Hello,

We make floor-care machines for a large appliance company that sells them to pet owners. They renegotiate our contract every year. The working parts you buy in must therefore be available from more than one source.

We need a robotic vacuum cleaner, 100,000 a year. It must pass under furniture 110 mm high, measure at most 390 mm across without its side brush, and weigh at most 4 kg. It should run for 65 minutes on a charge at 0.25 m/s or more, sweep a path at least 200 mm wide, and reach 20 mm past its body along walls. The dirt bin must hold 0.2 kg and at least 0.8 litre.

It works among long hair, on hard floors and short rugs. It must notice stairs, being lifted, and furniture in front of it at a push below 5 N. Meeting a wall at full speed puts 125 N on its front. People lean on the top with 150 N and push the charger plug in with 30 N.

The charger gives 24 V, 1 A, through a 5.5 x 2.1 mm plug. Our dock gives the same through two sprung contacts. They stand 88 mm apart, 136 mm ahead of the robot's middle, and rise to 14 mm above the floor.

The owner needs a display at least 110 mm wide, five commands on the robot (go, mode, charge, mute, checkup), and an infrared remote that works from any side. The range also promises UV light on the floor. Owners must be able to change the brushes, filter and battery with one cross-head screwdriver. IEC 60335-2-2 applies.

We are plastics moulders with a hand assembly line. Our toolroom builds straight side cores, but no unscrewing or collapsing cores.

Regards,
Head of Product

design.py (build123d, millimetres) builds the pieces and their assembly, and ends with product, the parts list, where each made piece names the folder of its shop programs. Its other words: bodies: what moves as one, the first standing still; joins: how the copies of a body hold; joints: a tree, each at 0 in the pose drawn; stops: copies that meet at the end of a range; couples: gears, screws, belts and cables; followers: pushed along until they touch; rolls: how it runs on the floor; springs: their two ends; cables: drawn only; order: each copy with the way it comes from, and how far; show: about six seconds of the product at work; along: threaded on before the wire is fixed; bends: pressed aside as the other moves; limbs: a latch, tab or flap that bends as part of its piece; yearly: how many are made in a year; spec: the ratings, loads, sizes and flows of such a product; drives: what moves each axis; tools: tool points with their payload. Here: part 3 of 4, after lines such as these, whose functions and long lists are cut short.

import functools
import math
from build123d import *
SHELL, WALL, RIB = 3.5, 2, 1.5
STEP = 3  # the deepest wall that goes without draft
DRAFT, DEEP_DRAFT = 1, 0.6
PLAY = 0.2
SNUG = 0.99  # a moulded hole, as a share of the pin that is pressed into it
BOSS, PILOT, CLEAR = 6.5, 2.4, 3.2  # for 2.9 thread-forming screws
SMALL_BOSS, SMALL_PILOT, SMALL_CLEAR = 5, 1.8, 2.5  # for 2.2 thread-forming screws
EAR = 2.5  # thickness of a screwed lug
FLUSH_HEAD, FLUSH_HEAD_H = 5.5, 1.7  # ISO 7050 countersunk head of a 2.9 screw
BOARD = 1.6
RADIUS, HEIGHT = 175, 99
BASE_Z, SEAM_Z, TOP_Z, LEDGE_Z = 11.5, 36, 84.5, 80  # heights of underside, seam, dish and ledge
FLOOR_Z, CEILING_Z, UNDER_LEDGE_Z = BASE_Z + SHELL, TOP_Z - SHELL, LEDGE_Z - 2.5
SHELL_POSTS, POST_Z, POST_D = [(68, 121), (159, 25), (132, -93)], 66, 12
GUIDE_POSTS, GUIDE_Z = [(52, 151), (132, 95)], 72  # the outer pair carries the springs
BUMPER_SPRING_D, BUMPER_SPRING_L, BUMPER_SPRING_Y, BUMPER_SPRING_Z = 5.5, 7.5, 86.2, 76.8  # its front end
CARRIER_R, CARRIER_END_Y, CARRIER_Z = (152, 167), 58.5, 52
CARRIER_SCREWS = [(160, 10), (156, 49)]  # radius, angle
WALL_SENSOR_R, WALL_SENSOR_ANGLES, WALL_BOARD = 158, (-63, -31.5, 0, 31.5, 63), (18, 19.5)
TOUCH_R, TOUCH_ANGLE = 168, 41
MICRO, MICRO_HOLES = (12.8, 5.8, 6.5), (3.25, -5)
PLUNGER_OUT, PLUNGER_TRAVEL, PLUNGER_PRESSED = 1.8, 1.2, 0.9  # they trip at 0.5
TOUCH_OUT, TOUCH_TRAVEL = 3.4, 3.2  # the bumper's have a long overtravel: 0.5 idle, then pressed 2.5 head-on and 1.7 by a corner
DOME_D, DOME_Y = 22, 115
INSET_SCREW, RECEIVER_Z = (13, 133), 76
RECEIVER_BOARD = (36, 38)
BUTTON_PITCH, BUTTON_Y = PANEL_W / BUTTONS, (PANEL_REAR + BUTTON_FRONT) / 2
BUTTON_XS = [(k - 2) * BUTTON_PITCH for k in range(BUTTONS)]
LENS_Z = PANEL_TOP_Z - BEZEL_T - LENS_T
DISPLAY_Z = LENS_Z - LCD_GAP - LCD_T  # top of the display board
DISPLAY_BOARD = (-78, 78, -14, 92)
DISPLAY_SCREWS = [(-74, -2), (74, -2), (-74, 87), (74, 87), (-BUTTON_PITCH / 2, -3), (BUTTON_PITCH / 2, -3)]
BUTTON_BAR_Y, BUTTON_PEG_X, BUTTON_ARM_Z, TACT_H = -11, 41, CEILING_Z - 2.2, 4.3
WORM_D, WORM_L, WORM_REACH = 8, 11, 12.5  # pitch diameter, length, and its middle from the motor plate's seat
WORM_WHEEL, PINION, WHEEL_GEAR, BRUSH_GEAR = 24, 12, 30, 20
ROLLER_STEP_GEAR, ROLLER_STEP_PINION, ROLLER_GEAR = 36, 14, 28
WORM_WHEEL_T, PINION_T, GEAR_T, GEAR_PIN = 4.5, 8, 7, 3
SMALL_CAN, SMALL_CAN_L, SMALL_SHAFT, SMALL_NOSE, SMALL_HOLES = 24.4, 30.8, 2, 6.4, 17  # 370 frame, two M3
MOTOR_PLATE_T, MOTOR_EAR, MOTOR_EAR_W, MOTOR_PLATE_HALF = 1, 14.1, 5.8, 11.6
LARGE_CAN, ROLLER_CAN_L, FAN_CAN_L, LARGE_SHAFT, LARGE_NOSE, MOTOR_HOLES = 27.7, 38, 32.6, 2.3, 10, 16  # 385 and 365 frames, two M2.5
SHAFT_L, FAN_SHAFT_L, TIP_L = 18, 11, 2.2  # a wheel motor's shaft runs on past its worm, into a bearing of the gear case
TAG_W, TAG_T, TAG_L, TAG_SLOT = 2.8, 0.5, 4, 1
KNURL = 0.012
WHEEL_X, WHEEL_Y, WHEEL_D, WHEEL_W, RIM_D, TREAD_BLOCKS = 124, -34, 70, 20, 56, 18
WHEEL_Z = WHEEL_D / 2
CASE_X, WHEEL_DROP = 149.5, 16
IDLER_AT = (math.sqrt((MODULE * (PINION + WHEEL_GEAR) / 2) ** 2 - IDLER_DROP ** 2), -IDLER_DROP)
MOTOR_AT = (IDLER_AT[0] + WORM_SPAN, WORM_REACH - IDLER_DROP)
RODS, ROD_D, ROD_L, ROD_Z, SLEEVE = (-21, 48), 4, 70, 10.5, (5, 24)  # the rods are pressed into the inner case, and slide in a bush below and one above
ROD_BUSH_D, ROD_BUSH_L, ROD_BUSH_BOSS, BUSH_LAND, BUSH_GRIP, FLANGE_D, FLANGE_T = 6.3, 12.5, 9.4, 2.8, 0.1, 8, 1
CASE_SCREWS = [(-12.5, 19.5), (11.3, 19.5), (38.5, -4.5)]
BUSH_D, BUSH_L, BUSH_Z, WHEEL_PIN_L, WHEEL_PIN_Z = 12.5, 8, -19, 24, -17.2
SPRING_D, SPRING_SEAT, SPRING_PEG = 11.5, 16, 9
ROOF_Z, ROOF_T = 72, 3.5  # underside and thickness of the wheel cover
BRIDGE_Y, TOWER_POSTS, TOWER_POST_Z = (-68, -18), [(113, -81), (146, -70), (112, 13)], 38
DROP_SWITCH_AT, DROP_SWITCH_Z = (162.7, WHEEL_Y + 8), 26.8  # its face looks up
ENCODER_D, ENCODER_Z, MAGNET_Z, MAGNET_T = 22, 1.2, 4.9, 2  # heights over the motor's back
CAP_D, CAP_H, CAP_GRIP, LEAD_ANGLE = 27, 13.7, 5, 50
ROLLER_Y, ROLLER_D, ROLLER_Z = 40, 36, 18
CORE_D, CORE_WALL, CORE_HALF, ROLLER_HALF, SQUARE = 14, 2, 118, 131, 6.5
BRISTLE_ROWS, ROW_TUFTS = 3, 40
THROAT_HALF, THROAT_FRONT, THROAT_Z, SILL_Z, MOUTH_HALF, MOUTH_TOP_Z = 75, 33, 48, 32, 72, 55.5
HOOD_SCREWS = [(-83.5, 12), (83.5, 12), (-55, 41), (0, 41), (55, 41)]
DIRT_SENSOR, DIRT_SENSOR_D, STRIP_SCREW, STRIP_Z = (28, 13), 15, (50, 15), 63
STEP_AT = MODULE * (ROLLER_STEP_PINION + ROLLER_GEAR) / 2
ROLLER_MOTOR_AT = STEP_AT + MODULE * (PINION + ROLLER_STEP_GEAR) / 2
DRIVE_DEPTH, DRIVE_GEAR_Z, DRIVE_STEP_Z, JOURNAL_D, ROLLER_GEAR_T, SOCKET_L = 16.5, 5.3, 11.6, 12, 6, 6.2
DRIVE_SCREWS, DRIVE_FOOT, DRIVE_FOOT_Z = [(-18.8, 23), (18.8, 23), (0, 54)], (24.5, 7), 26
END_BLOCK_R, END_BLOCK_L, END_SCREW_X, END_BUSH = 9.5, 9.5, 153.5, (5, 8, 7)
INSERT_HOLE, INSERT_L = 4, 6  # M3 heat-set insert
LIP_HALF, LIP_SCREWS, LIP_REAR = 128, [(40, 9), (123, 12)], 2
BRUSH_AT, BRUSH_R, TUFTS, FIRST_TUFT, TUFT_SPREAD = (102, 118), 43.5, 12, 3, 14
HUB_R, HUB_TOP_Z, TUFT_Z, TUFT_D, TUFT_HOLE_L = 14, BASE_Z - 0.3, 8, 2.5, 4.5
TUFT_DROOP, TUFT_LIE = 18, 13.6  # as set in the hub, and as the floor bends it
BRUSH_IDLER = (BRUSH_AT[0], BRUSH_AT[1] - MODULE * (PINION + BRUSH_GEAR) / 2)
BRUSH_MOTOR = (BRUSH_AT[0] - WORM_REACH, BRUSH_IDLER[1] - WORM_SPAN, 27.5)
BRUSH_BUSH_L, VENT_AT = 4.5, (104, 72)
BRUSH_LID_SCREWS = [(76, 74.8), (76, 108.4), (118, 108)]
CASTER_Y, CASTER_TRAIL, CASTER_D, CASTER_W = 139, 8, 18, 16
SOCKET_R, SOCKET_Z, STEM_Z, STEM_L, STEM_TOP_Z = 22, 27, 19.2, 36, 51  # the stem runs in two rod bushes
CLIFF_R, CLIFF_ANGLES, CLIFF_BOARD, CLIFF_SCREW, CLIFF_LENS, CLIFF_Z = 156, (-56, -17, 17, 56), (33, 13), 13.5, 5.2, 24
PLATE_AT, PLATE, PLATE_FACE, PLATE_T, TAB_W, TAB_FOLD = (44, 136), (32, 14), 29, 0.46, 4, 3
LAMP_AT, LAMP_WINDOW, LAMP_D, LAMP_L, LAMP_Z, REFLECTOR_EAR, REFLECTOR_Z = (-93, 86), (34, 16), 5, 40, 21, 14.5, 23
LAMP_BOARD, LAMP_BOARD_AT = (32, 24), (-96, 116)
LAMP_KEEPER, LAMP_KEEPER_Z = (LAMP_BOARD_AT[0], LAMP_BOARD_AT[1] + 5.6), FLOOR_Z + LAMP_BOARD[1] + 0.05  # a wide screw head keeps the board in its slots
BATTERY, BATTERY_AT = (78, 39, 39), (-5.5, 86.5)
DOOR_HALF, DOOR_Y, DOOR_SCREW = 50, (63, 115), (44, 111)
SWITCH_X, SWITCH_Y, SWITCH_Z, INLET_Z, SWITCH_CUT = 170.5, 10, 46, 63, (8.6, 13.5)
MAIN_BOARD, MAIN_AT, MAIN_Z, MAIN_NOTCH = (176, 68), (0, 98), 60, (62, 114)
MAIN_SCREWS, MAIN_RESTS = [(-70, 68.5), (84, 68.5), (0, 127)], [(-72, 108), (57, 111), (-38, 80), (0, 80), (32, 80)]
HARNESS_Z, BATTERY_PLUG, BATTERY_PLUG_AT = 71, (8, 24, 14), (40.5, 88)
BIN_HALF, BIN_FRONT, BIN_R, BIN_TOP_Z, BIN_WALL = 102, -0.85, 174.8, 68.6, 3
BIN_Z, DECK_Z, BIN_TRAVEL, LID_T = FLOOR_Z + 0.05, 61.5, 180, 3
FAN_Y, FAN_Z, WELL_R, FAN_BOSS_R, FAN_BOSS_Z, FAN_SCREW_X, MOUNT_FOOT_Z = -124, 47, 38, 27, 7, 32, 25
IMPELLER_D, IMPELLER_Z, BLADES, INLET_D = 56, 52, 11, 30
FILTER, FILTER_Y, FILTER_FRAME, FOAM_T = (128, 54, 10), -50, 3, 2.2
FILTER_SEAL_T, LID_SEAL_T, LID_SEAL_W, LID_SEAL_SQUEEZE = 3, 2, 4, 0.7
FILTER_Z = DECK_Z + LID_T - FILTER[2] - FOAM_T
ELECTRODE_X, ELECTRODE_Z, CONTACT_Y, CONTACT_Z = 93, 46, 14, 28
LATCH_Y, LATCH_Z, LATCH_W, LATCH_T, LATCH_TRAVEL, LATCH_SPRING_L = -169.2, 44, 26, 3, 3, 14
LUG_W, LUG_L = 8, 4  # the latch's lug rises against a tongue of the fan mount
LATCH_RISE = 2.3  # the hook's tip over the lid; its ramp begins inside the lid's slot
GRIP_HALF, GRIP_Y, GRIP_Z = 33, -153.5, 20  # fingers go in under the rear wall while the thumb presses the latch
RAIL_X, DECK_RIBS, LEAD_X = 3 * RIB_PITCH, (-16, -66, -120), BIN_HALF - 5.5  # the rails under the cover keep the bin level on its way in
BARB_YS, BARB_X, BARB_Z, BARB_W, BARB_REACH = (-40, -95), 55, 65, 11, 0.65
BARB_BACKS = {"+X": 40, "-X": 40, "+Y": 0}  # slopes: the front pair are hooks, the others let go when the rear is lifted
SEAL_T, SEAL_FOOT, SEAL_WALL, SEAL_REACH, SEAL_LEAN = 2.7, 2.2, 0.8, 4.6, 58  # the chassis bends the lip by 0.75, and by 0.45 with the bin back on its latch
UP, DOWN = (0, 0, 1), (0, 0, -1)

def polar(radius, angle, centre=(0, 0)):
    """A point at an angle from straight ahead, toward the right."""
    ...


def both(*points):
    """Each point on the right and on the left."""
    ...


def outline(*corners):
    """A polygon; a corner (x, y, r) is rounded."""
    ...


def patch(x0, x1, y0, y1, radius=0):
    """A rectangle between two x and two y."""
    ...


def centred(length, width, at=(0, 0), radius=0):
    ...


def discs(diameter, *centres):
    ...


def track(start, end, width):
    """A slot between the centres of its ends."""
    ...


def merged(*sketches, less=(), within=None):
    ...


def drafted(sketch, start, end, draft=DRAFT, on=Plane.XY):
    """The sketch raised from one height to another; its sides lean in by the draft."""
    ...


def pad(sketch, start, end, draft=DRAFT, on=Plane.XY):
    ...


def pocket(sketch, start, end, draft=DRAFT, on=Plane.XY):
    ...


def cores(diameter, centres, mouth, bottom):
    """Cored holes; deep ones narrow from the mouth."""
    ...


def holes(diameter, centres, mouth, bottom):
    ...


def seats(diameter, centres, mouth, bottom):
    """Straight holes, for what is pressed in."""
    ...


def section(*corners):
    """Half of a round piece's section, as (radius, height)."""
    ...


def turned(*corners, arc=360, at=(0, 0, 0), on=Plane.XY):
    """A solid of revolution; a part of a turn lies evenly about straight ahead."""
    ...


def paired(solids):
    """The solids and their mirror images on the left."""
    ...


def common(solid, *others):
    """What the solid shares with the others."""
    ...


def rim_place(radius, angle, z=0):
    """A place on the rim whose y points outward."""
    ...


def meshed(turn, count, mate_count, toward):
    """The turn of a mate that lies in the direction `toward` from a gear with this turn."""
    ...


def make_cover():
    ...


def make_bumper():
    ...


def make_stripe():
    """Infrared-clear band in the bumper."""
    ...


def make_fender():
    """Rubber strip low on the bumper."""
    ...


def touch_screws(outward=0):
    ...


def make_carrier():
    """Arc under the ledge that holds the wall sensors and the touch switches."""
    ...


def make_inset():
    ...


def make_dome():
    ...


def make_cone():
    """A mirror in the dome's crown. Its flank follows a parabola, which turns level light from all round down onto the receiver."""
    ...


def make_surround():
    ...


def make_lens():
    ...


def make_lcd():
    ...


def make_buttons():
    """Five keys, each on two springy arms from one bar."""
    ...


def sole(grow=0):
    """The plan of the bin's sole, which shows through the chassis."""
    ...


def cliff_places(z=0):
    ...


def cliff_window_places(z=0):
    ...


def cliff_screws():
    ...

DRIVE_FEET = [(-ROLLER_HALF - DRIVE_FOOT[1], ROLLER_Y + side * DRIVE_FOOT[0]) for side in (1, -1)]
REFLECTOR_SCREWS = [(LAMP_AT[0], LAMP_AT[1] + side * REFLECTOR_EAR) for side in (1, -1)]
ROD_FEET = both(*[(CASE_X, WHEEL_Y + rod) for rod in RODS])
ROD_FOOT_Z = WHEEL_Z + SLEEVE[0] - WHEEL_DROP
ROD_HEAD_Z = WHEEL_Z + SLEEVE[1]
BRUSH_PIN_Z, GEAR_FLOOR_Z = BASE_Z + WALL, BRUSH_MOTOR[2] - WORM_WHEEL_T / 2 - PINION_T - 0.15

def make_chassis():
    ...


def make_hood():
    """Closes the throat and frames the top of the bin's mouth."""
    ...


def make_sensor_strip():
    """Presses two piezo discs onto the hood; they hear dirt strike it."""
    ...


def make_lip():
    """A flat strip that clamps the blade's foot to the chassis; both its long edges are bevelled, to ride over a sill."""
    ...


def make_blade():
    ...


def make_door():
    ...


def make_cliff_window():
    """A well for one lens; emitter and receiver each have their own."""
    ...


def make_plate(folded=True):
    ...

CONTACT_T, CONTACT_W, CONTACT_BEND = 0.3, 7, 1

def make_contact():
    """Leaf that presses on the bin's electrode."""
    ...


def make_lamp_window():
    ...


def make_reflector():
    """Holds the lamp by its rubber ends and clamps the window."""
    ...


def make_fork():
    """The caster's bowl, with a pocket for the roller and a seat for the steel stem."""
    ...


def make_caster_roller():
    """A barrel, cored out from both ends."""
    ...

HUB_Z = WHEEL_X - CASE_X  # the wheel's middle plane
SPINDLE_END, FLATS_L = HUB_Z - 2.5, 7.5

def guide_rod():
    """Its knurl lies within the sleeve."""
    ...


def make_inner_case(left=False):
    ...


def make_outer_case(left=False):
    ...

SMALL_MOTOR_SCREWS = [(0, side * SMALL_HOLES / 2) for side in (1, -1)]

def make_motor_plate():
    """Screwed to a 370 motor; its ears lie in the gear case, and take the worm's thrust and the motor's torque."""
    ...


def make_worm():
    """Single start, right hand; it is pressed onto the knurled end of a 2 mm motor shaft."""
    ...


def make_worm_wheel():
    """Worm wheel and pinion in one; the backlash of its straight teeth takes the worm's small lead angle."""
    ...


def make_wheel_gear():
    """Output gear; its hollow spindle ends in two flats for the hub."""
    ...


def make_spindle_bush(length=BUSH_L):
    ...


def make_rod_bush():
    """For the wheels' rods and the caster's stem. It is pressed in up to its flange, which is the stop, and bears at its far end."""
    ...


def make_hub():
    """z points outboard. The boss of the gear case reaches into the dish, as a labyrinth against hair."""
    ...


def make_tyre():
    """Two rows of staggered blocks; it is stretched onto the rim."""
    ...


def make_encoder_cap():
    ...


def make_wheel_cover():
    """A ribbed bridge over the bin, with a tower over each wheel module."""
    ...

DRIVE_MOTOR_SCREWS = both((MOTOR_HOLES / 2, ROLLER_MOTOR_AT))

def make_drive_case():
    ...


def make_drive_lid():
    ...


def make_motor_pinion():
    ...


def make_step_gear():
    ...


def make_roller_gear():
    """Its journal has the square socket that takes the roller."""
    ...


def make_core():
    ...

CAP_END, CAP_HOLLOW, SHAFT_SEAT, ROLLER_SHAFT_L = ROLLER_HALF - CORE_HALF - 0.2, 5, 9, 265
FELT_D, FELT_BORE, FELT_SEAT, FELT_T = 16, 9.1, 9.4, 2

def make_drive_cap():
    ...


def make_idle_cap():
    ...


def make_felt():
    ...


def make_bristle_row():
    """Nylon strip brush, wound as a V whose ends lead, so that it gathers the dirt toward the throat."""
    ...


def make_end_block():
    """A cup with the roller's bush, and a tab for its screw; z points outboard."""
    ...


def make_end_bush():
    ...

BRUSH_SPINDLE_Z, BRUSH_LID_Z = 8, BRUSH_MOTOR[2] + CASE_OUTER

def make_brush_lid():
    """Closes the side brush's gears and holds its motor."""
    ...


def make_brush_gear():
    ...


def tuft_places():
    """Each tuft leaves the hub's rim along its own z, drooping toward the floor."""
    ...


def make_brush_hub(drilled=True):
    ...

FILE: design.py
def make_tuft():
    """A bundle of nylon bristles, fused at the root, fanning out and bent up by the floor."""
    reach, strands = (BRUSH_R - HUB_R) / math.cos(math.radians(TUFT_LIE)), 9
    with BuildPart() as tuft:
        pad(discs(TUFT_D - 0.05), -3.5, 2.5, 0)
        for k in range(strands):
            fan = TUFT_SPREAD * (2 * k / (strands - 1) - 1)
            add(Pos(0.45 * (-1) ** k, 0, 0) * Rot(0, TUFT_LIE - TUFT_DROOP, 0) * Rot(fan, 0, 0) * Solid.make_cone(0.45, 0.35, reach + 0.0015 * fan ** 2))
    return tuft.part


# ---------------------------------------------------------------- bin
def bin_plan(inset=0):
    return merged(Rot(0, 0, 90) * discs(2 * (BIN_R - inset)), within=patch(-BIN_HALF + inset, BIN_HALF - inset, -2 * RADIUS, BIN_FRONT - inset, 5 - min(inset, 4)))


def well(grow=0):
    """The fan's room, which runs back to the rear wall."""
    return track((0, FAN_Y), (0, -RADIUS - 20), 2 * (WELL_R + grow))


def bin_form(inset):
    """The bin's outer form, or its room: tub, sole and the boss under the fan motor."""
    plan = bin_plan(inset)
    with BuildPart() as form:
        pad(plan, BIN_TOP_Z, BASE_Z + inset, DEEP_DRAFT)
        pocket(merged(centred(3 * RADIUS, 3 * RADIUS), less=[merged(sole(-inset), within=centred(2.5 * RADIUS, 2.5 * RADIUS))]), BASE_Z + inset, BIN_Z + inset, DRAFT)
        r, z = FAN_BOSS_R - inset, FAN_BOSS_Z + inset
        add(turned((0, z), (r - 5, z, 6 - inset), (r, BASE_Z + inset), (0, BASE_Z + inset), at=(0, FAN_Y, 0)))
    return form.part


def mouth(grow=0):
    return patch(-MOUTH_HALF - grow, MOUTH_HALF + grow, SILL_Z - grow, MOUTH_TOP_Z + grow, 2 + grow)


def bin_mouth():
    """Openings in the front wall."""
    front = Plane.XZ
    return drafted(merged(mouth(), discs(2 * ELECTRODE[3][0] * SNUG, *both((ELECTRODE_X, ELECTRODE_Z)))), -BIN_FRONT + BIN_WALL + 0.8, -40, 0, front)


BARB_PLACES = {  # by the way that their wall faces; x points outward from its inner face
    "+X": [Pos(BIN_HALF - BIN_WALL, y) for y in BARB_YS],
    "-X": [Pos(BIN_WALL - BIN_HALF, y) * Rot(0, 0, 180) for y in BARB_YS],
    "+Y": [Pos(*at) * Rot(0, 0, 90) for at in both((BARB_X, BIN_FRONT - BIN_WALL))]}
BARB_CREST_Z = BARB_Z + 1.4


def barb_back(way, x):
    """The height of a barb's back, this far out from the wall's inner face."""
    return BARB_CREST_Z + (BARB_REACH - x) * math.tan(math.radians(BARB_BACKS[way]))


def barb_windows(*ways):
    window = lambda way: drafted(patch(-BARB_W / 2 - 0.5, BARB_W / 2 + 0.5, BARB_Z - 0.6, barb_back(way, 0) + 0.04), -0.3, 43, 0, Plane.YZ)[0]
    return [place * window(way) for way in ways for place in BARB_PLACES[way]]


def rim_notches():
    """One for the latch's pad, and two to get a finger under the lid."""
    return [*drafted(patch(-10.4, 10.4, -RADIUS - 40, LATCH_Y), BIN_TOP_Z, LATCH_Z + 6), *paired(drafted(patch(48, 72, -RADIUS - 40, -150), BIN_TOP_Z, BIN_TOP_Z - EAR, 0))]


LATCH_SEAT_Z, SOLE_TOP_Z = LATCH_Z - LATCH_SPRING_L, BASE_Z + BIN_WALL


def fan_screw_wells():
    return cores(6.4, both((FAN_SCREW_X, FAN_Y)), BASE_Z, MOUNT_FOOT_Z - EAR)


def grip_plan(grow=0):
    return patch(-GRIP_HALF - grow, GRIP_HALF + grow, -RADIUS - 40, GRIP_Y + grow, 4 + grow)


def grip_room():
    """A hollow in the sole behind the rear wall, and the way in under that wall."""
    return [*drafted(merged(grip_plan(), within=bin_plan(BIN_WALL)), BASE_Z, LATCH_SEAT_Z - BIN_WALL), *drafted(grip_plan(), BASE_Z, GRIP_Z)]


def make_bin():
    with BuildPart() as bin_:
        add(bin_form(0))
        add(bin_form(BIN_WALL), mode=Mode.SUBTRACT)
        inside = bin_plan(1.2)
        # Wall round the fan, ribs that carry the deck, rails and spring peg of the latch, roof of the grip
        wall = drafted(merged(well(2.8), within=patch(-60, 60, -RADIUS, 0)), SOLE_TOP_Z, DECK_Z, DEEP_DRAFT)[0].cut(*drafted(well(0.5), DECK_Z, SOLE_TOP_Z, DEEP_DRAFT))
        add(common(wall.solids()[0], *drafted(inside, BIN_TOP_Z, BASE_Z, DEEP_DRAFT)))
        add(paired(drafted(merged(*[patch(BIN_HALF - 8.5, BIN_HALF - 1.5, y - 1.1, y + 1.1) for y in DECK_RIBS]), BIN_Z + BIN_WALL, DECK_Z, DEEP_DRAFT)))
        pocket(merged(*[centred(1.2, 4, at) for y in DECK_RIBS for at in both((LEAD_X, y))]), DECK_Z, DECK_Z - STEP, 0)  # they hold the fan's leads along the walls
        half, face = LATCH_W / 2 + 0.1, LATCH_Y + LATCH_T / 2 + 0.1
        rail = outline((half - 0.4, -BIN_R + 2), (half + 2.2, -BIN_R + 2), (half + 2.2, face + 2.2), (half - 3, face + 2.2), (half - 3, face - 0.35), (half - 0.4, face - 0.35))
        add(paired(drafted(rail, SOLE_TOP_Z, DECK_Z, DEEP_DRAFT)))
        pad(merged(grip_plan(EAR), within=inside), SOLE_TOP_Z, LATCH_SEAT_Z)
        pad(discs(3, (0, LATCH_Y)), LATCH_SEAT_Z, LATCH_SEAT_Z + STEP)
        add([*bin_mouth(), *barb_windows(*BARB_PLACES), *rim_notches(), *grip_room()], mode=Mode.SUBTRACT)
        pocket(centred(3 * WELL_R, 1.5, (0, FAN_Y + 6)), DECK_Z, DECK_Z - 4)  # notches for the fan's leads
        pocket(merged(*[track((-29, y), (29, y), 2.4) for y in EXHAUST_YS]), LATCH_SEAT_Z - BIN_WALL, LATCH_SEAT_Z, 0)
        add(paired(drafted(track((FAN_SCREW_X, FAN_Y), (FAN_SCREW_X + 2.5, FAN_Y), 10), SOLE_TOP_Z, MOUNT_FOOT_Z)))
        add([*fan_screw_wells(), *cores(CLEAR, both((FAN_SCREW_X, FAN_Y)), MOUNT_FOOT_Z - EAR, MOUNT_FOOT_Z)], mode=Mode.SUBTRACT)
    return bin_.part


EXHAUST_YS = [GRIP_Y - 2.4 - 3.8 * k for k in range(3)]


def inside_latch(inset):
    """The bin's plan within its wall, less the corner that the latch takes."""
    return merged(bin_plan(inset), less=[patch(-16 - inset, 16 + inset, -2 * RADIUS, LATCH_Y + 2 + inset)])


def filter_seat():
    return drafted(centred(FILTER[0] + 0.8, FILTER[1] + 0.8, (0, FILTER_Y), 1), DECK_Z + LID_T, FILTER_Z)


def make_deck():
    """Roof of the dirt room, with the filter's basket and the fan's inlet."""
    length, width, _ = FILTER
    with BuildPart() as deck:
        pad(inside_latch(BIN_WALL + 0.25), DECK_Z, DECK_Z + LID_T, 0)
        pad(centred(length + 4.8, width + 4.8, (0, FILTER_Y), 3), DECK_Z, FILTER_Z - RIB)
        pad(merged(*[centred(WALL, 30, at) for at in both((length / 2 + 20, FILTER_Y))]), DECK_Z + LID_T, DECK_Z + LID_T + STEP, 0)  # fins to lift it by
        add(filter_seat(), mode=Mode.SUBTRACT)
        pocket(merged(*[centred(13.2, 10, (15.2 * (i - 3.5), FILTER_Y + 12 * (j - 1.5))) for i in range(8) for j in range(4)]), FILTER_Z, FILTER_Z - RIB, 0)
        add(turned((0, DECK_Z), (INLET_D / 2, DECK_Z), (INLET_D / 2, DECK_Z + 0.7), (INLET_D / 2 + 1.3, DECK_Z + LID_T), (0, DECK_Z + LID_T), at=(0, FAN_Y, 0)), mode=Mode.SUBTRACT)
    return deck.part


def lid_barbs():
    def barb(way):
        low, high = BARB_Z - 0.4, barb_back(way, -0.3)
        return drafted(outline((-0.7, low), (-0.3, low), (BARB_REACH, BARB_CREST_Z - 0.3), (BARB_REACH, BARB_CREST_Z), (-0.3, high), (-0.7, high)), -BARB_W / 2, BARB_W / 2, 0, Plane.XZ)[0]
    return [place * barb(way) for way, places in BARB_PLACES.items() for place in places]


def plenum(grow):
    """The corners of the clean air's room, round the filter and the fan's inlet."""
    side = [(24 + 0.45 * grow, FAN_Y - 22 - grow), (FILTER[0] / 2 + 6 + grow, FAN_Y + 29 - 0.4 * grow), (FILTER[0] / 2 + 6 + grow, FILTER_Y + FILTER[1] / 2 + 6 + grow)]
    return [*side, *[(-x, y) for x, y in reversed(side)]]


def plenum_band(width):
    return merged(outline(*plenum(width / 2)), less=[outline(*plenum(-width / 2))])


def make_bin_lid():
    """Its lip keeps the deck down, and the fan's suction draws it onto its seals; under it the air runs from the filter to the fan."""
    lip_z = DECK_Z + LID_T
    with BuildPart() as lid:
        pad(bin_plan(), BIN_TOP_Z, BIN_TOP_Z + LID_T, 0)
        top = BIN_TOP_Z + LID_T
        pocket(outline((BIN_FRONT, top), (BIN_FRONT, top - RIB), (BIN_FRONT - 4, top)), -RADIUS, RADIUS, 0, Plane.YZ)  # lead-in under skirt and bridge
        pad(inside_latch(BIN_WALL + 0.15), BIN_TOP_Z, lip_z)
        pocket(inside_latch(BIN_WALL + 1.55), lip_z, BIN_TOP_Z)
        pad(merged(*[patch(x - RIB / 2, x + RIB / 2, FILTER_Y - 29, FILTER_Y + 29) for x in (-54, -18, 18, 54)]), BIN_TOP_Z, lip_z)
        pad(plenum_band(RIB), BIN_TOP_Z, lip_z + LID_SEAL_T - LID_SEAL_SQUEEZE, 0)
        add(lid_barbs())
        pocket(patch(-7.3, 7.3, LATCH_Y - LATCH_T / 2 + 0.05, LATCH_Y + LATCH_T / 2 + 1.4), BIN_TOP_Z, BIN_TOP_Z + LID_T, 0)
    return lid.part


def make_latch():
    """A slide with a thumb pad; its hook stands behind the cover's skirt. z points rearward, y up."""
    half, top, hook = LATCH_T / 2, BIN_TOP_Z - LATCH_Z - 0.3, BIN_TOP_Z + LID_T + LATCH_RISE - LATCH_Z
    with BuildPart() as latch:
        pad(patch(-LATCH_W / 2 + 0.1, LATCH_W / 2 - 0.1, 0, top), -half, half, 0)
        pad(outline((half - 0.25, top - 1), (half - 0.25, hook), (half - 0.95, hook), (-half - 1.2, hook - 2.7), (-half - 1.2, top - 1)), -7, 7, 0, Plane(origin=(0, 0, 0), x_dir=(0, 0, 1), z_dir=(-1, 0, 0)))
        pad(patch(-9.8, 9.8, 6 + LATCH_TRAVEL, top - 1.2, 1.5), half, half + 3.3)
        pad(merged(*[centred(16, 1.2, (0, y)) for y in (12.5, 16.2, 20)]), half + 3.3, half + 3.8, 0)
        pocket(patch(-7.6, 7.6, 8.2 + LATCH_TRAVEL, top - 3.4, 1), -half, half + 1.3)
        pad(patch(-LUG_W / 2, LUG_W / 2, 0, FAN_Z - LATCH_Z), -half, -half - LUG_L, DEEP_DRAFT)
        pad(discs(LATCH_T - 0.1), 0, STEP, 0, Plane.XZ)
    return latch.part


def scroll(grow=0):
    """The volute: it widens by quarter turns and ends at the rear."""
    radii = [IMPELLER_D / 2 + 1.5 + 1.6 * k + grow for k in range(4)]
    with BuildSketch() as sketch:
        with BuildLine():
            centre, start = Vector(0, 0), None
            for k, radius in enumerate(radii):
                arc = CenterArc(centre, radius, -60 + 90 * k, 90 if k < 3 else 30)
                centre, start = centre - Vector(1.6, 0).rotate(Axis.Z, 30 + 90 * k), start or arc @ 0
            Line(arc @ 1, start)
        make_face()
    return sketch.sketch


def make_fan_mount():
    """Carries the fan motor on two legs, and is the volute's floor and wall; its tongue keeps the latch in the bin."""
    with BuildPart() as mount:
        tongue = patch(-LUG_W / 2, LUG_W / 2, LATCH_Y + LATCH_T / 2 + 1.4 - FAN_Y, 0)
        pad(merged(scroll(1.8), tongue, discs(BOSS + 0.5, *both((FAN_SCREW_X, 0)))), FAN_Z, FAN_Z + WALL, 0)
        pad(scroll(1.8), FAN_Z + WALL, DECK_Z)
        pocket(merged(scroll(), patch(-14, 12, -45, -20)), DECK_Z, FAN_Z + WALL)
        pad(discs(BOSS + 0.5, *both((FAN_SCREW_X, 0))), FAN_Z, MOUNT_FOOT_Z, DEEP_DRAFT)
        holes(PILOT, both((FAN_SCREW_X, 0)), MOUNT_FOOT_Z, FAN_Z)
        holes(LARGE_NOSE + 0.1, [(0, 0)], FAN_Z, FAN_Z + WALL)
        holes(2.8, both((MOTOR_HOLES / 2, 0)), FAN_Z, FAN_Z + WALL)
    return mount.part


def make_impeller():
    """Open, with blades that curve backward; it turns anticlockwise."""
    r, top, seat = IMPELLER_D / 2, DECK_Z - IMPELLER_Z - 0.8, FAN_Z + FAN_SHAFT_L - IMPELLER_Z
    blade = merged(discs(43.4, (13, -21)), less=[discs(41, (13, -21))], within=merged(discs(IMPELLER_D - 0.6), less=[discs(INLET_D - 4)], within=patch(10, r, -r / 2, 5)))
    with BuildPart() as impeller:
        revolve(section((0, 0), (r, 0), (r, RIB), (3.3, RIB, 2), (3.1, seat + RIB), (0, seat + RIB)), Axis.Z)
        add([Rot(0, 0, 360 * k / BLADES) * solid for solid in drafted(blade, RIB, top, DEEP_DRAFT) for k in range(BLADES)])
        seats(LARGE_SHAFT * SNUG, [(0, 0)], 0, seat)  # it is pressed on until the shaft bottoms
    return impeller.part


ELECTRODE = [(0, -5), (1.3, -5), (1.55, -4.5), (1.55, 0), (3, 0), (3, 0.6), (2.7, 0.9), (0, 0.9)]


def make_electrode():
    with BuildPart() as electrode:
        revolve(section(*ELECTRODE), Axis.Z)
    return electrode.part


def seal_flare(root):
    """A funnel that leans out from the seal's foot."""
    return drafted(mouth(root), SEAL_WALL, SEAL_T, -SEAL_LEAN)


def make_seal():
    """A soft lip that leans outward, so that the suction presses it to the chassis."""
    with BuildPart() as seal:
        pad(mouth(SEAL_FOOT), 0, SEAL_WALL, 0)
        add(seal_flare(SEAL_FOOT))
        add(seal_flare(SEAL_FOOT - SEAL_WALL / math.cos(math.radians(SEAL_LEAN))), mode=Mode.SUBTRACT)
        add(drafted(merged(mouth(SEAL_REACH), less=[mouth()]), 0, SEAL_T, 0), mode=Mode.INTERSECT)
    return seal.part


def make_lid_seal():
    with BuildPart() as seal:
        pad(plenum_band(LID_SEAL_W), 0, LID_SEAL_T, 0)
    return seal.part


def filter_plan(inset=0):
    length, width, _ = FILTER
    return inset - length / 2, length / 2 - inset, inset - width / 2, width / 2 - inset, 1


def make_filter_seal():
    """The filter's frame squeezes it to the prefilter's thickness."""
    with BuildPart() as seal:
        pad(merged(patch(*filter_plan()), less=[patch(*filter_plan(FILTER_FRAME))]), 0, FILTER_SEAL_T, 0)
    return seal.part


def make_prefilter():
    with BuildPart() as foam:
        pad(patch(*filter_plan(FILTER_FRAME)), 0, FOAM_T, 0)
    return foam.part


def make_filter():
    """Pleated paper in a frame."""
    length, width, height = FILTER
    pleats = 20
    xs = [(length - 3) * (k / (2 * pleats) - 0.5) for k in range(2 * pleats + 1)]
    folds = [(x, 0.5 if k % 2 else height - 2) for k, x in enumerate(xs)]
    with BuildPart() as cartridge:
        pad(merged(patch(*filter_plan()), less=[patch(*filter_plan(FILTER_FRAME))]), 0, height, 0)
        pad(outline(*folds, *[(x, z + 1.5) for x, z in reversed(folds)]), -width / 2 + 1, width / 2 - 1, 0, Plane.XZ)
    return cartridge.part


# ---------------------------------------------------------------- boards
def board(plan, screw_holes=(), hole=CLEAR):
    with BuildPart() as bare:
        pad(plan, 0, BOARD, 0)
        if screw_holes:
            holes(hole, screw_holes, 0, BOARD)
    return bare.part


def main_outline():
    (length, width), (x, y) = MAIN_BOARD, (MAIN_NOTCH[0], MAIN_NOTCH[1] - MAIN_AT[1])
    side = [(length / 2, -width / 2, 2), (length / 2, y, 2), (x, y, 2), (x, width / 2, 2)]
    return outline(*side, *[(-x, y, r) for x, y, r in reversed(side)])


def make_main_board():
    return board(main_outline(), [(x - MAIN_AT[0], y - MAIN_AT[1]) for x, y in MAIN_SCREWS])


def make_display_board():
    return board(patch(*DISPLAY_BOARD, 2), DISPLAY_SCREWS, SMALL_CLEAR)


def make_receiver_board():
    return board(centred(*RECEIVER_BOARD, (0, 5), 2), both((INSET_SCREW[0], INSET_SCREW[1] - DOME_Y)), SMALL_CLEAR)


def make_cliff_board():
    return board(centred(*CLIFF_BOARD, radius=2), both((CLIFF_SCREW, 0)), SMALL_CLEAR)


def make_wall_board():
    return board(centred(*WALL_BOARD, radius=1))


def make_lamp_board():
    return board(centred(*LAMP_BOARD, radius=1))


def make_encoder_board(slotted=True):
    """Two plated slots take the motor's tags."""
    with BuildPart() as bare:
        add(board(discs(ENCODER_D), [(0, 0)], SMALL_NOSE + 0.1))
        if slotted:
            pocket(merged(*[track((x, 0.2 - TAG_W / 2), (x, TAG_W / 2 - 0.2), TAG_SLOT) for x, _ in both((SMALL_TAG, 0))]), 0, BOARD, 0)
    return bare.part

# ---------------------------------------------------------------- bought pieces
def screw(diameter, length, head, height, point=0.8, washer=0):
    """A cross-recessed pan head screw."""
    r, h = diameter / 2, head / 2
    collar = [(washer / 2, 0), (washer / 2, 0.6), (h, 0.6)] if washer else [(h, 0)]
    with BuildPart() as piece:
        revolve(section((0, -length), (0.3 if point > 0.5 else r * 0.76, -length), (r, -length + point * diameter), (r, 0), *collar, (h, 0.55 * height), (0.65 * h, height), (0, height)), Axis.Z)
        pocket(merged(centred(0.55 * head, 0.13 * head), centred(0.13 * head, 0.55 * head)), height, 0.4 * height, 0)
    return piece.part


def flush_screw():
    """A countersunk tapping screw, 2.9 x 9.5, from the top of its head."""
    r, h, length = 2.9 / 2, FLUSH_HEAD / 2, 9.5
    with BuildPart() as piece:
        revolve(section((0, -length), (0.3, -length), (r, 2.3 - length), (r, -FLUSH_HEAD_H), (h, h - r - FLUSH_HEAD_H), (h, 0), (0, 0)), Axis.Z)
        pocket(merged(centred(3, 0.7), centred(0.7, 3)), 0, -1.2, 0)
    return piece.part


def pin(diameter, length, knurled=0, plain=0, start=0):
    """Chamfered at both ends; its knurl stops short of the top by `plain`."""
    r, c = diameter / 2, diameter / 10
    with BuildPart() as piece:
        add(turned((0, 0), (r - c, 0), (r, c), (r, length - c), (r - c, length), (0, length), at=(0, 0, start)))
        if knurled:
            pad(discs(diameter + KNURL), start + length - plain - knurled, start + length - max(plain, 2 * c), 0)
    return piece.part


def push_on_washer():
    with BuildPart() as piece:
        revolve(section((ROD_D * SNUG / 2, 0.8), (3.2, 0), (4.5, 0), (4.5, 0.3), (3.3, 0.3), (ROD_D * SNUG / 2, 1.1)), Axis.Z)
    return piece.part


def threaded_insert():
    with BuildPart() as piece:
        pad(merged(discs(INSERT_HOLE), less=[discs(3)]), 0, -INSERT_L, 0)
    return piece.part


def tube(outside, wall, length):
    with BuildPart() as piece:
        pad(merged(discs(outside), less=[discs(outside - 2 * wall)]), 0, length, 0)
    return piece.part


WHEEL_SPRING_L = ROOF_Z - WHEEL_Z - SPRING_SEAT
SPRINGS = {"wheel": (SPRING_D, 0.7, WHEEL_SPRING_L), "bumper": (BUMPER_SPRING_D, 0.35, BUMPER_SPRING_L), "latch": (4.4, 0.45, LATCH_SPRING_L)}  # outside, wire, fitted length


def make_spring(name):
    return tube(*SPRINGS[name])


def motor_can(can, length, nose, shaft, thread, tapped, tags):
    """A brushed motor's case, its face at z = 0."""
    r = can / 2
    with BuildPart() as piece:
        revolve(section((shaft / 2 + 0.03, 1.8), (nose / 2, 1.8), (nose / 2, 0), (r, 0, 0.8), (r, -length), (nose / 2, -length), (nose / 2, -length - 2), (shaft / 2 + 0.03, -length - 2)), Axis.Z)
        seats(thread, tapped, 0, -4)
        for x, y in tags:
            pad(centred(*((TAG_T, TAG_W) if x else (TAG_W, TAG_T)), (x, y)), -length, -length - TAG_L, 0)
    return piece.part


LARGE_TAG, SMALL_TAG = LARGE_CAN / 2 - 3, SMALL_CAN / 2 - 3


def large_motor(length):
    return motor_can(LARGE_CAN, length, LARGE_NOSE, LARGE_SHAFT, 2.5, both((MOTOR_HOLES / 2, 0)), [(0, LARGE_TAG), (0, -LARGE_TAG)])


def small_motor():
    return motor_can(SMALL_CAN, SMALL_CAN_L, SMALL_NOSE, SMALL_SHAFT, 3, SMALL_MOTOR_SCREWS, both((SMALL_TAG, 0)))


def make_wheel_motor():
    """A step on its end bell carries the encoder board."""
    with BuildPart() as motor:
        add(small_motor())
        pad(merged(discs(SMALL_NOSE + 1.4), less=[discs(SMALL_NOSE - 1)]), -SMALL_CAN_L, -SMALL_CAN_L - ENCODER_Z, 0)
    return motor.part


def armature(shaft, tail, reach, knurled=0, tip=0):
    """A motor's shaft, from its face; the plain tip stands on past its reach."""
    return pin(shaft, tail + reach + tip, knurled, tip, start=-tail)


def stud(diameter, low, high):
    with BuildPart() as piece:
        pad(discs(diameter), low, high, 0)
    return piece.part


def microswitch_body(travel):
    """Its face at z = 0, three tags at the back."""
    length, width, height = MICRO
    with BuildPart() as piece:
        pad(centred(length, width), 0, -height, 0)
        pad(merged(*[centred(0.9, 0.5, (x, 0)) for x in (-5, 0, 5)]), -height, -height - 3.5, 0)
        pocket(discs(2.1, *both(MICRO_HOLES)), -width, width, 0, Plane.XZ)
        seats(2.1, [(0, 0)], 0, -2.3 - travel)
    return piece.part


def tact_body():
    with BuildPart() as piece:
        pad(centred(6, 6), 0, TACT_H - 0.9, 0)
        seats(3.6, [(0, 0)], TACT_H, 1.4)
    return piece.part


def rocker_switch():
    with BuildPart() as piece:
        pad(centred(SWITCH_CUT[0] - PLAY, SWITCH_CUT[1] - PLAY), 0, -9, 0)
        root = SWITCH_CUT[1] / 2 - PLAY
        pad(outline((-root, -7), (root, -7), (root + 0.7, -2.8), (-root - 0.7, -2.8)), -2, 2, 0, Plane.YZ)  # sprung wings behind the panel
        pad(centred(SWITCH_CUT[0] + 1.8, SWITCH_CUT[1] + 1.8), 0, 1.4, 0)
        pad(outline((-5, 1.4), (5, 1.4), (5, 3.8), (0, 2.2), (-5, 2)), -3.2, 3.2, 0, Plane.YZ)
        pad(merged(*[centred(3.7, 0.6, (0, y)) for y in (-2.5, 2.5)]), -9, -14, 0)
    return piece.part


def inlet():
    with BuildPart() as piece:
        revolve(section((0, -13), (3.25, -13), (3.25, -8), (4, -8), (4, 0), (5, 0), (5, 2), (2.85, 2), (2.85, -7), (1.05, -7), (1.05, 0), (0, 0)), Axis.Z)
    return piece.part


def inlet_nut():
    with BuildPart() as piece:
        with BuildSketch():
            RegularPolygon(5, 6, major_radius=False)
            Circle(4, mode=Mode.SUBTRACT)
        extrude(amount=2)
    return piece.part


def battery():
    """Four 18650 cells in a two-part case."""
    length, width, height = BATTERY
    with BuildPart() as piece:
        pad(centred(width, height, (0, height / 2), 4), -length / 2, length / 2, 0, Plane.YZ)
        pocket(merged(centred(width + 2, height + 2, (0, height / 2)), less=[centred(width - 1, height - 1, (0, height / 2), 3.5)]), 6, 7, 0, Plane.YZ)
    return piece.part


def battery_plug():
    """A plug and its socket, latched."""
    width, length, height = BATTERY_PLUG
    with BuildPart() as piece:
        pad(centred(width, length), 0, height, 0)
        pad(centred(width - 3, length / 2), height, height + WALL, 0)
    return piece.part


def lamp():
    r, half = LAMP_D / 2, LAMP_L / 2
    with BuildPart() as piece:
        revolve(section((0, -half), (r, -half), (r, 5 - half), (r - 0.5, 5 - half), (r - 0.5, half - 5), (r, half - 5), (r, half), (0, half)), Axis.Z)
    return piece.part


# ---------------------------------------------------------------- places
AHEAD, BEHIND, RIGHT, LEFT = (0, 1, 0), (0, -1, 0), (1, 0, 0), (-1, 0, 0)
SIDES = {"right": 1, "left": -1}
GEAR_TURN = meshed(0, PINION, WHEEL_GEAR, math.degrees(math.atan2(-IDLER_AT[1], -IDLER_AT[0])))
STEP_TURN = meshed(0, ROLLER_GEAR, ROLLER_STEP_PINION, 90)
BRUSH_TURN = FIRST_TUFT + 2 * 360 / TUFTS  # here the brush's gear is in mesh
MOTOR_Y, MOTOR_Z = WHEEL_Y + MOTOR_AT[0], WHEEL_Z + MOTOR_AT[1] + MOTOR_PLATE_T
SMALL_SHAFT_L = SHAFT_L + MOTOR_PLATE_T
KEY_TRAVEL = 0.55  # a tact switch clicks at 0.25; the rest is the give of key and board


def frame(origin, z, x):
    return Plane(origin=origin, x_dir=x, z_dir=z).location


def case_place(side):
    return frame((side * CASE_X, WHEEL_Y, WHEEL_Z), RIGHT, AHEAD)


def module(side, at=(0, 0), z=0, turn=0):
    """A place in a wheel module, z outboard."""
    return case_place(side) * Pos(*at, side * z) * Rot(0, 0, turn) * Rot(90 - 90 * side, 0, 0)


def wheel_motor(side):
    return frame((side * CASE_X, MOTOR_Y, MOTOR_Z), DOWN, BEHIND)


def from_above(points, z):
    return [Pos(*point, z) for point in points]


def from_below(points, z):
    return [Pos(*point, z) * Rot(180, 0, 0) for point in points]


def bin_face(x, z):
    """A place on the bin's front wall, which leans by its draft."""
    lean = math.radians(DEEP_DRAFT)
    return frame((x, BIN_FRONT - (BIN_TOP_Z - z) * math.tan(lean), z), (0, math.cos(lean), -math.sin(lean)), LEFT)


DRIVE = frame((-ROLLER_HALF, ROLLER_Y, ROLLER_Z), LEFT, BEHIND)
ROLLER = frame((0, ROLLER_Y, ROLLER_Z), RIGHT, AHEAD)
BRUSH = Pos(*BRUSH_AT) * Rot(0, 0, BRUSH_TURN)
BRUSH_DRIVE = frame(BRUSH_MOTOR, RIGHT, AHEAD) * Pos(0, 0, -MOTOR_PLATE_T)
SMALL_DRIVES = [*map(wheel_motor, SIDES.values()), BRUSH_DRIVE]
FAN = Pos(0, FAN_Y, FAN_Z)
CASTER_AXLE = frame((0, CASTER_Y - CASTER_TRAIL, CASTER_D / 2), RIGHT, AHEAD)
TOUCH = [rim_place(TOUCH_R, side * TOUCH_ANGLE) * frame((0, 0, CARRIER_Z + MICRO[1] / 2), AHEAD, LEFT) for side in (1, -1)]
DROP = [frame((*at, DROP_SWITCH_Z), UP, AHEAD) for at in both(DROP_SWITCH_AT)]
WALL_BOARDS = [rim_place(WALL_SENSOR_R, angle) * frame((0, -BOARD / 2, CARRIER_Z + WALL_BOARD[1] / 2), AHEAD, LEFT) for angle in WALL_SENSOR_ANGLES]
LAMP_DRIVER = frame((LAMP_BOARD_AT[0], LAMP_BOARD_AT[1] + BOARD / 2, FLOOR_Z + LAMP_BOARD[1] / 2), BEHIND, RIGHT)
ENCODERS = [Pos(side * CASE_X, MOTOR_Y, MOTOR_Z + SMALL_CAN_L + ENCODER_Z) * Rot(0, 0, side * 90) for side in (1, -1)]
ENCODER_CAPS = [Pos(place.position) * Rot(0, 0, 90 + side * LEAD_ANGLE) for place, side in zip(ENCODERS, (1, -1))]
ROD_BUSHES = [*from_below(ROD_FEET, ROD_FOOT_Z), *from_above(ROD_FEET, ROD_HEAD_Z), *from_above([(0, CASTER_Y)], SOCKET_Z - FLANGE_T), *from_below([(0, CASTER_Y)], STEM_TOP_Z + FLANGE_T)]
BUMPER_SPRINGS = both((GUIDE_POSTS[1][0], BUMPER_SPRING_Y))

if __name__ == "__main__":
    screw_9, screw_13, small_6, small_9 = screw(2.9, 9.5, 5.5, 2.4), screw(2.9, 13, 5.5, 2.4), screw(2.2, 6.5, 4.2, 1.8), screw(2.2, 9.5, 4.2, 1.8)
    washer_screw, switch_screw = screw(2.9, 9.5, 5.5, 2.6, washer=12), screw(2, 10, 3.8, 1.66)
    motor_screw, plate_screw, motor_plate = screw(2.5, 5, 5, 2.1, point=0.12), screw(3, 4, 5.6, 2.4, point=0.12), make_motor_plate()
    worm, worm_wheel, gear_pin = make_worm(), make_worm_wheel(), pin(GEAR_PIN, 20)
    wheel_gear, wheel_bush, hub, tyre, encoder_cap, encoder_board = make_wheel_gear(), make_spindle_bush(), make_hub(), make_tyre(), make_encoder_cap(), make_encoder_board()
    wheel_can, wheel_rotor, magnet, rod = make_wheel_motor(), armature(SMALL_SHAFT, SMALL_CAN_L + MAGNET_Z + MAGNET_T, SMALL_SHAFT_L, WORM_L, TIP_L), tube(12, 5.02, MAGNET_T), guide_rod()
    touch_switch, touch_plunger, drop_switch, drop_plunger = microswitch_body(TOUCH_TRAVEL), stud(2, -2, TOUCH_OUT), microswitch_body(PLUNGER_TRAVEL), stud(2, -2, PLUNGER_OUT)
    tact, key, rod_bush, flush_9 = tact_body(), stud(3.5, 2.1, TACT_H), make_rod_bush(), flush_screw()
    cliff_window, cliff_board, wall_board, plate, contact, electrode = make_cliff_window(), make_cliff_board(), make_wall_board(), make_plate(), make_contact(), make_electrode()
    wheel_spring, bumper_spring, tuft, bristle_row, felt = make_spring("wheel"), make_spring("bumper"), make_tuft(), make_bristle_row(), make_felt()
    piezo = stud(DIRT_SENSOR_D, 0, 0.5)
    sides = list(SIDES.values())
    assembly = Compound(children=[
        Location() * make_chassis(),  # Chassis-1
        Location() * make_cover(),  # Cover-1
        *[place * screw_13 for place in from_below(both(*SHELL_POSTS), POST_Z - SHELL)],  # Shell screw
        Location() * make_bumper(),  # Bumper-1
        Location() * make_stripe(),  # Bumper stripe-1
        Location() * make_fender(),  # Bumper rubber-1
        *[place * washer_screw for place in from_below(both(*GUIDE_POSTS), GUIDE_Z - PLAY)],  # Bumper screw
        *[frame((*at, BUMPER_SPRING_Z), BEHIND, RIGHT) * bumper_spring for at in BUMPER_SPRINGS],  # Bumper spring
        Location() * make_carrier(),  # Sensor carrier-1
        *[place * screw_9 for place in from_below(both(*[polar(*at) for at in CARRIER_SCREWS]), CARRIER_Z - EAR)],  # Carrier screw
        *[place * wall_board for place in WALL_BOARDS],  # Wall sensor board
        *[place * touch_switch for place in TOUCH],  # Touch switch
        *[place * touch_plunger for place in TOUCH],  # Touch switch plunger
        *[place * switch_screw for place in from_above(touch_screws(), CARRIER_Z + MICRO[1])],  # Touch switch screw
        Location() * make_inset(),  # Receiver inset-1
        Pos(0, DOME_Y, RECEIVER_Z) * make_dome(),  # Receiver dome-1
        Pos(0, DOME_Y) * make_cone(),  # Receiver cone-1
        Pos(0, DOME_Y, RECEIVER_Z - BOARD) * make_receiver_board(),  # Receiver board-1
        *[place * small_6 for place in from_below(both(INSET_SCREW), RECEIVER_Z - BOARD)],  # Receiver screw
        Location() * make_surround(),  # Display surround-1
        Pos(0, 0, LENS_Z) * make_lens(),  # Display lens-1
        Pos(0, 0, DISPLAY_Z) * make_lcd(),  # LCD-1
        Location() * make_buttons(),  # Button strip-1
        Pos(0, 0, DISPLAY_Z - BOARD) * make_display_board(),  # Display board-1
        *[Pos(x, BUTTON_Y, DISPLAY_Z) * tact for x in BUTTON_XS],  # Tact switch
        *[Pos(x, BUTTON_Y, DISPLAY_Z) * key for x in BUTTON_XS],  # Tact switch stem
        *[place * small_6 for place in from_below(DISPLAY_SCREWS, DISPLAY_Z - BOARD)],  # Display screw
        case_place(1) * make_inner_case(),  # Right inner gear case-1
        case_place(1) * make_outer_case(),  # Right outer gear case-1
        case_place(-1) * make_inner_case(left=True),  # Left inner gear case-1
        case_place(-1) * make_outer_case(left=True),  # Left outer gear case-1
        *[module(side, at, WALL) * small_9 for side in sides for at in CASE_SCREWS],  # Gear case screw
        *[wheel_motor(side) * wheel_can for side in sides],  # Wheel motor
        *[wheel_motor(side) * wheel_rotor for side in sides],  # Wheel motor rotor
        *[place * motor_plate for place in SMALL_DRIVES],  # Motor plate
        *[place * Pos(*at, MOTOR_PLATE_T) * plate_screw for place in SMALL_DRIVES for at in SMALL_MOTOR_SCREWS],  # Motor plate screw
        *[place * Pos(0, 0, SMALL_SHAFT_L - WORM_L) * worm for place in SMALL_DRIVES],  # Worm
        *[place * worm_wheel for place in (*[module(side, IDLER_AT) for side in sides], Pos(*BRUSH_IDLER, BRUSH_MOTOR[2]) * Rot(0, 0, -90))],  # Worm wheel
        *[module(side, IDLER_AT, WHEEL_PIN_Z) * pin(GEAR_PIN, WHEEL_PIN_L) for side in sides],  # Worm wheel pin
        *[place * gear_pin for place in (Pos(*BRUSH_IDLER, BRUSH_PIN_Z), DRIVE * Pos(0, STEP_AT, 1.2))],  # Gear pin
        *[module(side, turn=GEAR_TURN) * wheel_gear for side in sides],  # Wheel gear
        *[module(side, z=BUSH_Z) * wheel_bush for side in sides],  # Wheel bush
        *[module(side, z=HUB_Z, turn=GEAR_TURN) * hub for side in sides],  # Wheel hub
        *[module(side, z=HUB_Z, turn=GEAR_TURN) * tyre for side in sides],  # Tyre
        *[module(side, z=SPINDLE_END - EAR) * Rot(180, 0, 0) * screw_9 for side in sides],  # Hub screw
        *[place * encoder_board for place in ENCODERS],  # Encoder board
        *[place * Pos(0, 0, MAGNET_Z - ENCODER_Z) * magnet for place in ENCODERS],  # Encoder magnet
        *[place * Pos(0, 0, -CAP_GRIP - ENCODER_Z) * encoder_cap for place in ENCODER_CAPS],  # Encoder cap
        *[place * rod for place in from_above(ROD_FEET, ROD_Z)],  # Guide rod
        *[place * rod_bush for place in ROD_BUSHES],  # Rod bush
        *[place * wheel_spring for place in from_above(both((CASE_X, WHEEL_Y)), WHEEL_Z + SPRING_SEAT)],  # Wheel spring
        Location() * make_wheel_cover(),  # Wheel cover-1
        *[place * screw_9 for place in from_above(both(*TOWER_POSTS), TOWER_POST_Z + EAR)],  # Wheel cover screw
        *[place * drop_switch for place in DROP],  # Drop switch
        *[place * drop_plunger for place in DROP],  # Drop switch plunger
        DRIVE * make_drive_case(),  # Roller gear case-1
        DRIVE * make_drive_lid(),  # Roller gear lid-1
        *[DRIVE * place * small_9 for place in from_above(DRIVE_SCREWS, DRIVE_DEPTH + WALL)],  # Gear lid screw
        *[place * screw_9 for place in from_above(DRIVE_FEET, DRIVE_FOOT_Z + EAR + 0.06)],  # Roller drive screw
        DRIVE * Pos(0, ROLLER_MOTOR_AT) * large_motor(ROLLER_CAN_L),  # Roller motor-1
        DRIVE * Pos(0, ROLLER_MOTOR_AT) * armature(LARGE_SHAFT, ROLLER_CAN_L + 2, SHAFT_L),  # Roller motor rotor-1
        *[place * motor_screw for place in (*[DRIVE * Pos(*at, WALL) for at in DRIVE_MOTOR_SCREWS], *[FAN * Pos(*at, WALL) for at in both((MOTOR_HOLES / 2, 0))])],  # Motor screw
        DRIVE * Pos(0, ROLLER_MOTOR_AT) * Rot(0, 0, meshed(STEP_TURN, ROLLER_STEP_GEAR, PINION, 90)) * make_motor_pinion(),  # Motor pinion-1
        DRIVE * Pos(0, STEP_AT) * Rot(0, 0, STEP_TURN) * make_step_gear(),  # Step gear-1
        DRIVE * make_roller_gear(),  # Roller gear-1
        DRIVE * Pos(0, 0, DRIVE_DEPTH + WALL + STEP - 14) * pin(2, 14, knurled=5),  # Roller gear pin-1
        ROLLER * make_core(),  # Roller core-1
        *[ROLLER * Rot(0, 0, 360 * k / BRISTLE_ROWS) * bristle_row for k in range(BRISTLE_ROWS)],  # Bristle row
        ROLLER * Rot(180, 0, 0) * Pos(0, 0, CORE_HALF) * make_drive_cap(),  # Roller drive cap-1
        ROLLER * Pos(0, 0, CORE_HALF) * make_idle_cap(),  # Roller idle cap-1
        ROLLER * Pos(0, 0, -CORE_HALF - SHAFT_SEAT) * pin(END_BUSH[0], ROLLER_SHAFT_L),  # Roller shaft-1
        *[ROLLER * Rot(flip, 0, 0) * Pos(0, 0, CORE_HALF + CAP_END - FELT_T) * felt for flip in (0, 180)],  # Felt washer
        ROLLER * Pos(0, 0, ROLLER_HALF) * make_end_block(),  # End block-1
        ROLLER * Pos(0, 0, ROLLER_HALF) * make_end_bush(),  # End bush-1
        from_below([(END_SCREW_X, ROLLER_Y)], BASE_Z - EAR + 0.25)[0] * screw(3, 8, 5.6, 2.4, point=0.12),  # End block screw-1
        from_below([(END_SCREW_X, ROLLER_Y)], BASE_Z)[0] * threaded_insert(),  # End block insert-1
        Location() * make_hood(),  # Roller hood-1
        *[place * screw_9 for place in from_above(HOOD_SCREWS, THROAT_Z + EAR)],  # Hood screw
        *[place * piezo for place in from_above(both(DIRT_SENSOR), MOUTH_TOP_Z + EAR)],  # Dirt sensor
        Location() * make_sensor_strip(),  # Dirt sensor strip-1
        *[place * small_6 for place in from_above(both(STRIP_SCREW), STRIP_Z + WALL)],  # Strip screw
        Location() * make_lip(),  # Pickup lip-1
        Location() * make_blade(),  # Pickup blade-1
        *[place * flush_9 for place in from_below(both(*LIP_SCREWS), BASE_Z - EAR)],  # Lip screw
        BRUSH_DRIVE * small_motor(),  # Side brush motor-1
        BRUSH_DRIVE * armature(SMALL_SHAFT, SMALL_CAN_L + 2, SMALL_SHAFT_L, WORM_L),  # Side brush motor rotor-1
        Location() * make_brush_lid(),  # Side brush gear lid-1
        *[place * small_9 for place in from_above(BRUSH_LID_SCREWS, BRUSH_MOTOR[2] + WALL)],  # Brush lid screw
        Pos(*BRUSH_AT, GEAR_FLOOR_Z - BRUSH_BUSH_L) * make_spindle_bush(BRUSH_BUSH_L),  # Side brush bush-1
        BRUSH * make_brush_gear(),  # Side brush gear-1
        BRUSH * make_brush_hub(),  # Side brush hub-1
        *[BRUSH * place * tuft for place in tuft_places()],  # Bristle tuft
        from_below([BRUSH_AT], BRUSH_SPINDLE_Z - EAR)[0] * flush_9,  # Side brush screw-1
        Pos(0, CASTER_Y) * make_fork(),  # Caster fork-1
        CASTER_AXLE * make_caster_roller(),  # Caster roller-1
        CASTER_AXLE * Pos(0, 0, -12) * pin(3, 24, knurled=3.5),  # Caster axle-1
        from_below([(0, CASTER_Y)], STEM_Z + STEM_L)[0] * pin(ROD_D, STEM_L, knurled=6),  # Caster stem-1
        Pos(0, CASTER_Y, STEM_TOP_Z + FLANGE_T + PLAY) * push_on_washer(),  # Caster retainer-1
        *[place * cliff_window for place in cliff_window_places(BASE_Z)],  # Cliff window
        *[place * cliff_board for place in cliff_places(CLIFF_Z)],  # Cliff sensor board
        *[place * small_6 for place in from_above(cliff_screws(), CLIFF_Z + BOARD)],  # Cliff screw
        *[place * plate for place in from_above(both(PLATE_AT), BASE_Z - PLATE_T)],  # Charging plate
        Pos(*LAMP_AT, BASE_Z) * make_lamp_window(),  # Lamp window-1
        frame((*LAMP_AT, LAMP_Z), RIGHT, AHEAD) * lamp(),  # UV lamp-1
        Pos(*LAMP_AT, BASE_Z) * make_reflector(),  # Reflector-1
        *[place * small_6 for place in from_above(REFLECTOR_SCREWS, REFLECTOR_Z + WALL)],  # Reflector screw
        LAMP_DRIVER * make_lamp_board(),  # Lamp driver board-1
        Pos(*LAMP_KEEPER, LAMP_KEEPER_Z) * washer_screw,  # Lamp board screw-1
        Pos(*BATTERY_AT, BASE_Z + EAR) * battery(),  # Battery-1
        Pos(*BATTERY_PLUG_AT, BASE_Z + EAR) * battery_plug(),  # Battery plug-1
        Pos(0, 0, BASE_Z) * make_door(),  # Battery door-1
        *[place * screw_9 for place in from_below(both(DOOR_SCREW), BASE_Z + 1)],  # Door screw
        Pos(*MAIN_AT, MAIN_Z) * make_main_board(),  # Main board-1
        *[place * screw_9 for place in from_above(MAIN_SCREWS, MAIN_Z + BOARD)],  # Main board screw
        frame((SWITCH_X + 0.25, SWITCH_Y, SWITCH_Z), RIGHT, AHEAD) * rocker_switch(),  # Power switch-1
        frame((SWITCH_X + 0.05, SWITCH_Y, INLET_Z), RIGHT, AHEAD) * inlet(),  # Charging inlet-1
        frame((SWITCH_X - EAR + 0.15, SWITCH_Y, INLET_Z), LEFT, AHEAD) * inlet_nut(),  # Inlet nut-1
        *[place * contact for place in from_above(both((ELECTRODE_X, CONTACT_Y)), CONTACT_Z)],  # Bin contact
        *[place * screw_9 for place in from_above(both((ELECTRODE_X, CONTACT_Y)), CONTACT_Z + CONTACT_T)],  # Contact screw
        Location() * make_bin(),  # Bin-1
        *[bin_face(side * ELECTRODE_X, ELECTRODE_Z) * electrode for side in sides],  # Bin electrode
        bin_face(0, 0) * make_seal(),  # Mouth seal-1
        Location() * make_deck(),  # Filter deck-1
        Pos(0, FILTER_Y, FILTER_Z) * make_prefilter(),  # Foam prefilter-1
        Pos(0, FILTER_Y, FILTER_Z) * make_filter_seal(),  # Filter seal-1
        Pos(0, 0, DECK_Z + LID_T) * make_lid_seal(),  # Lid seal-1
        Pos(0, FILTER_Y, FILTER_Z + FOAM_T) * make_filter(),  # HEPA filter-1
        Location() * make_bin_lid(),  # Bin lid-1
        frame((0, LATCH_Y, LATCH_Z), BEHIND, RIGHT) * make_latch(),  # Bin latch-1
        Pos(0, LATCH_Y, LATCH_SEAT_Z) * make_spring("latch"),  # Latch spring-1
        Pos(0, FAN_Y) * make_fan_mount(),  # Fan mount-1
        *[place * screw_9 for place in from_below(both((FAN_SCREW_X, FAN_Y)), MOUNT_FOOT_Z - EAR)],  # Fan mount screw
        FAN * large_motor(FAN_CAN_L),  # Fan motor-1
        FAN * armature(LARGE_SHAFT, FAN_CAN_L + 2, FAN_SHAFT_L),  # Fan motor rotor-1
        Pos(0, FAN_Y, IMPELLER_Z) * make_impeller(),  # Impeller-1
    ])


# ---------------------------------------------------------------- product
BLUE, BLACK, WHITE, SMOKE = "#0b4f9e paint", "#1a1a1c plastic", "#f0eee6 plastic", "#1c0f12 plastic"


def made(folder, material, finish, **more):
    return {"folder": folder, "material": material, "finish": finish, **more}


def bought(name, material, finish, grams, **more):
    return {"bought": name, "material": material, "finish": finish, "grams": grams, **more}


def copies(name, count, first=1):
    return [f"{name}-{k}" for k in range(first, first + count)]


def put(names, way=None, travel=100, **more):
    return {"put": [names] if isinstance(names, str) else names, **({"from": way, "travel": travel} if way else {}), **more}


def hinge(name, on, moves, at, axis, **more):
    return {"name": name, "type": "hinge", "on": on, "moves": moves, "at": list(at), "axis": list(axis), **more}


def slide(name, on, moves, at, axis, low, high, **more):
    return {"name": name, "type": "slide", "on": on, "moves": moves, "at": list(at), "axis": list(axis), "range": [low, high], **more}


def way_of(place):
    return list(place.z_axis.direction)


MOTOR_THREADS = [{"male": False, "d": 2.5, "pitch": 0.45, "from": [x, 0, 0], "to": [x, 0, -4]} for x in (MOTOR_HOLES / 2, -MOTOR_HOLES / 2)]
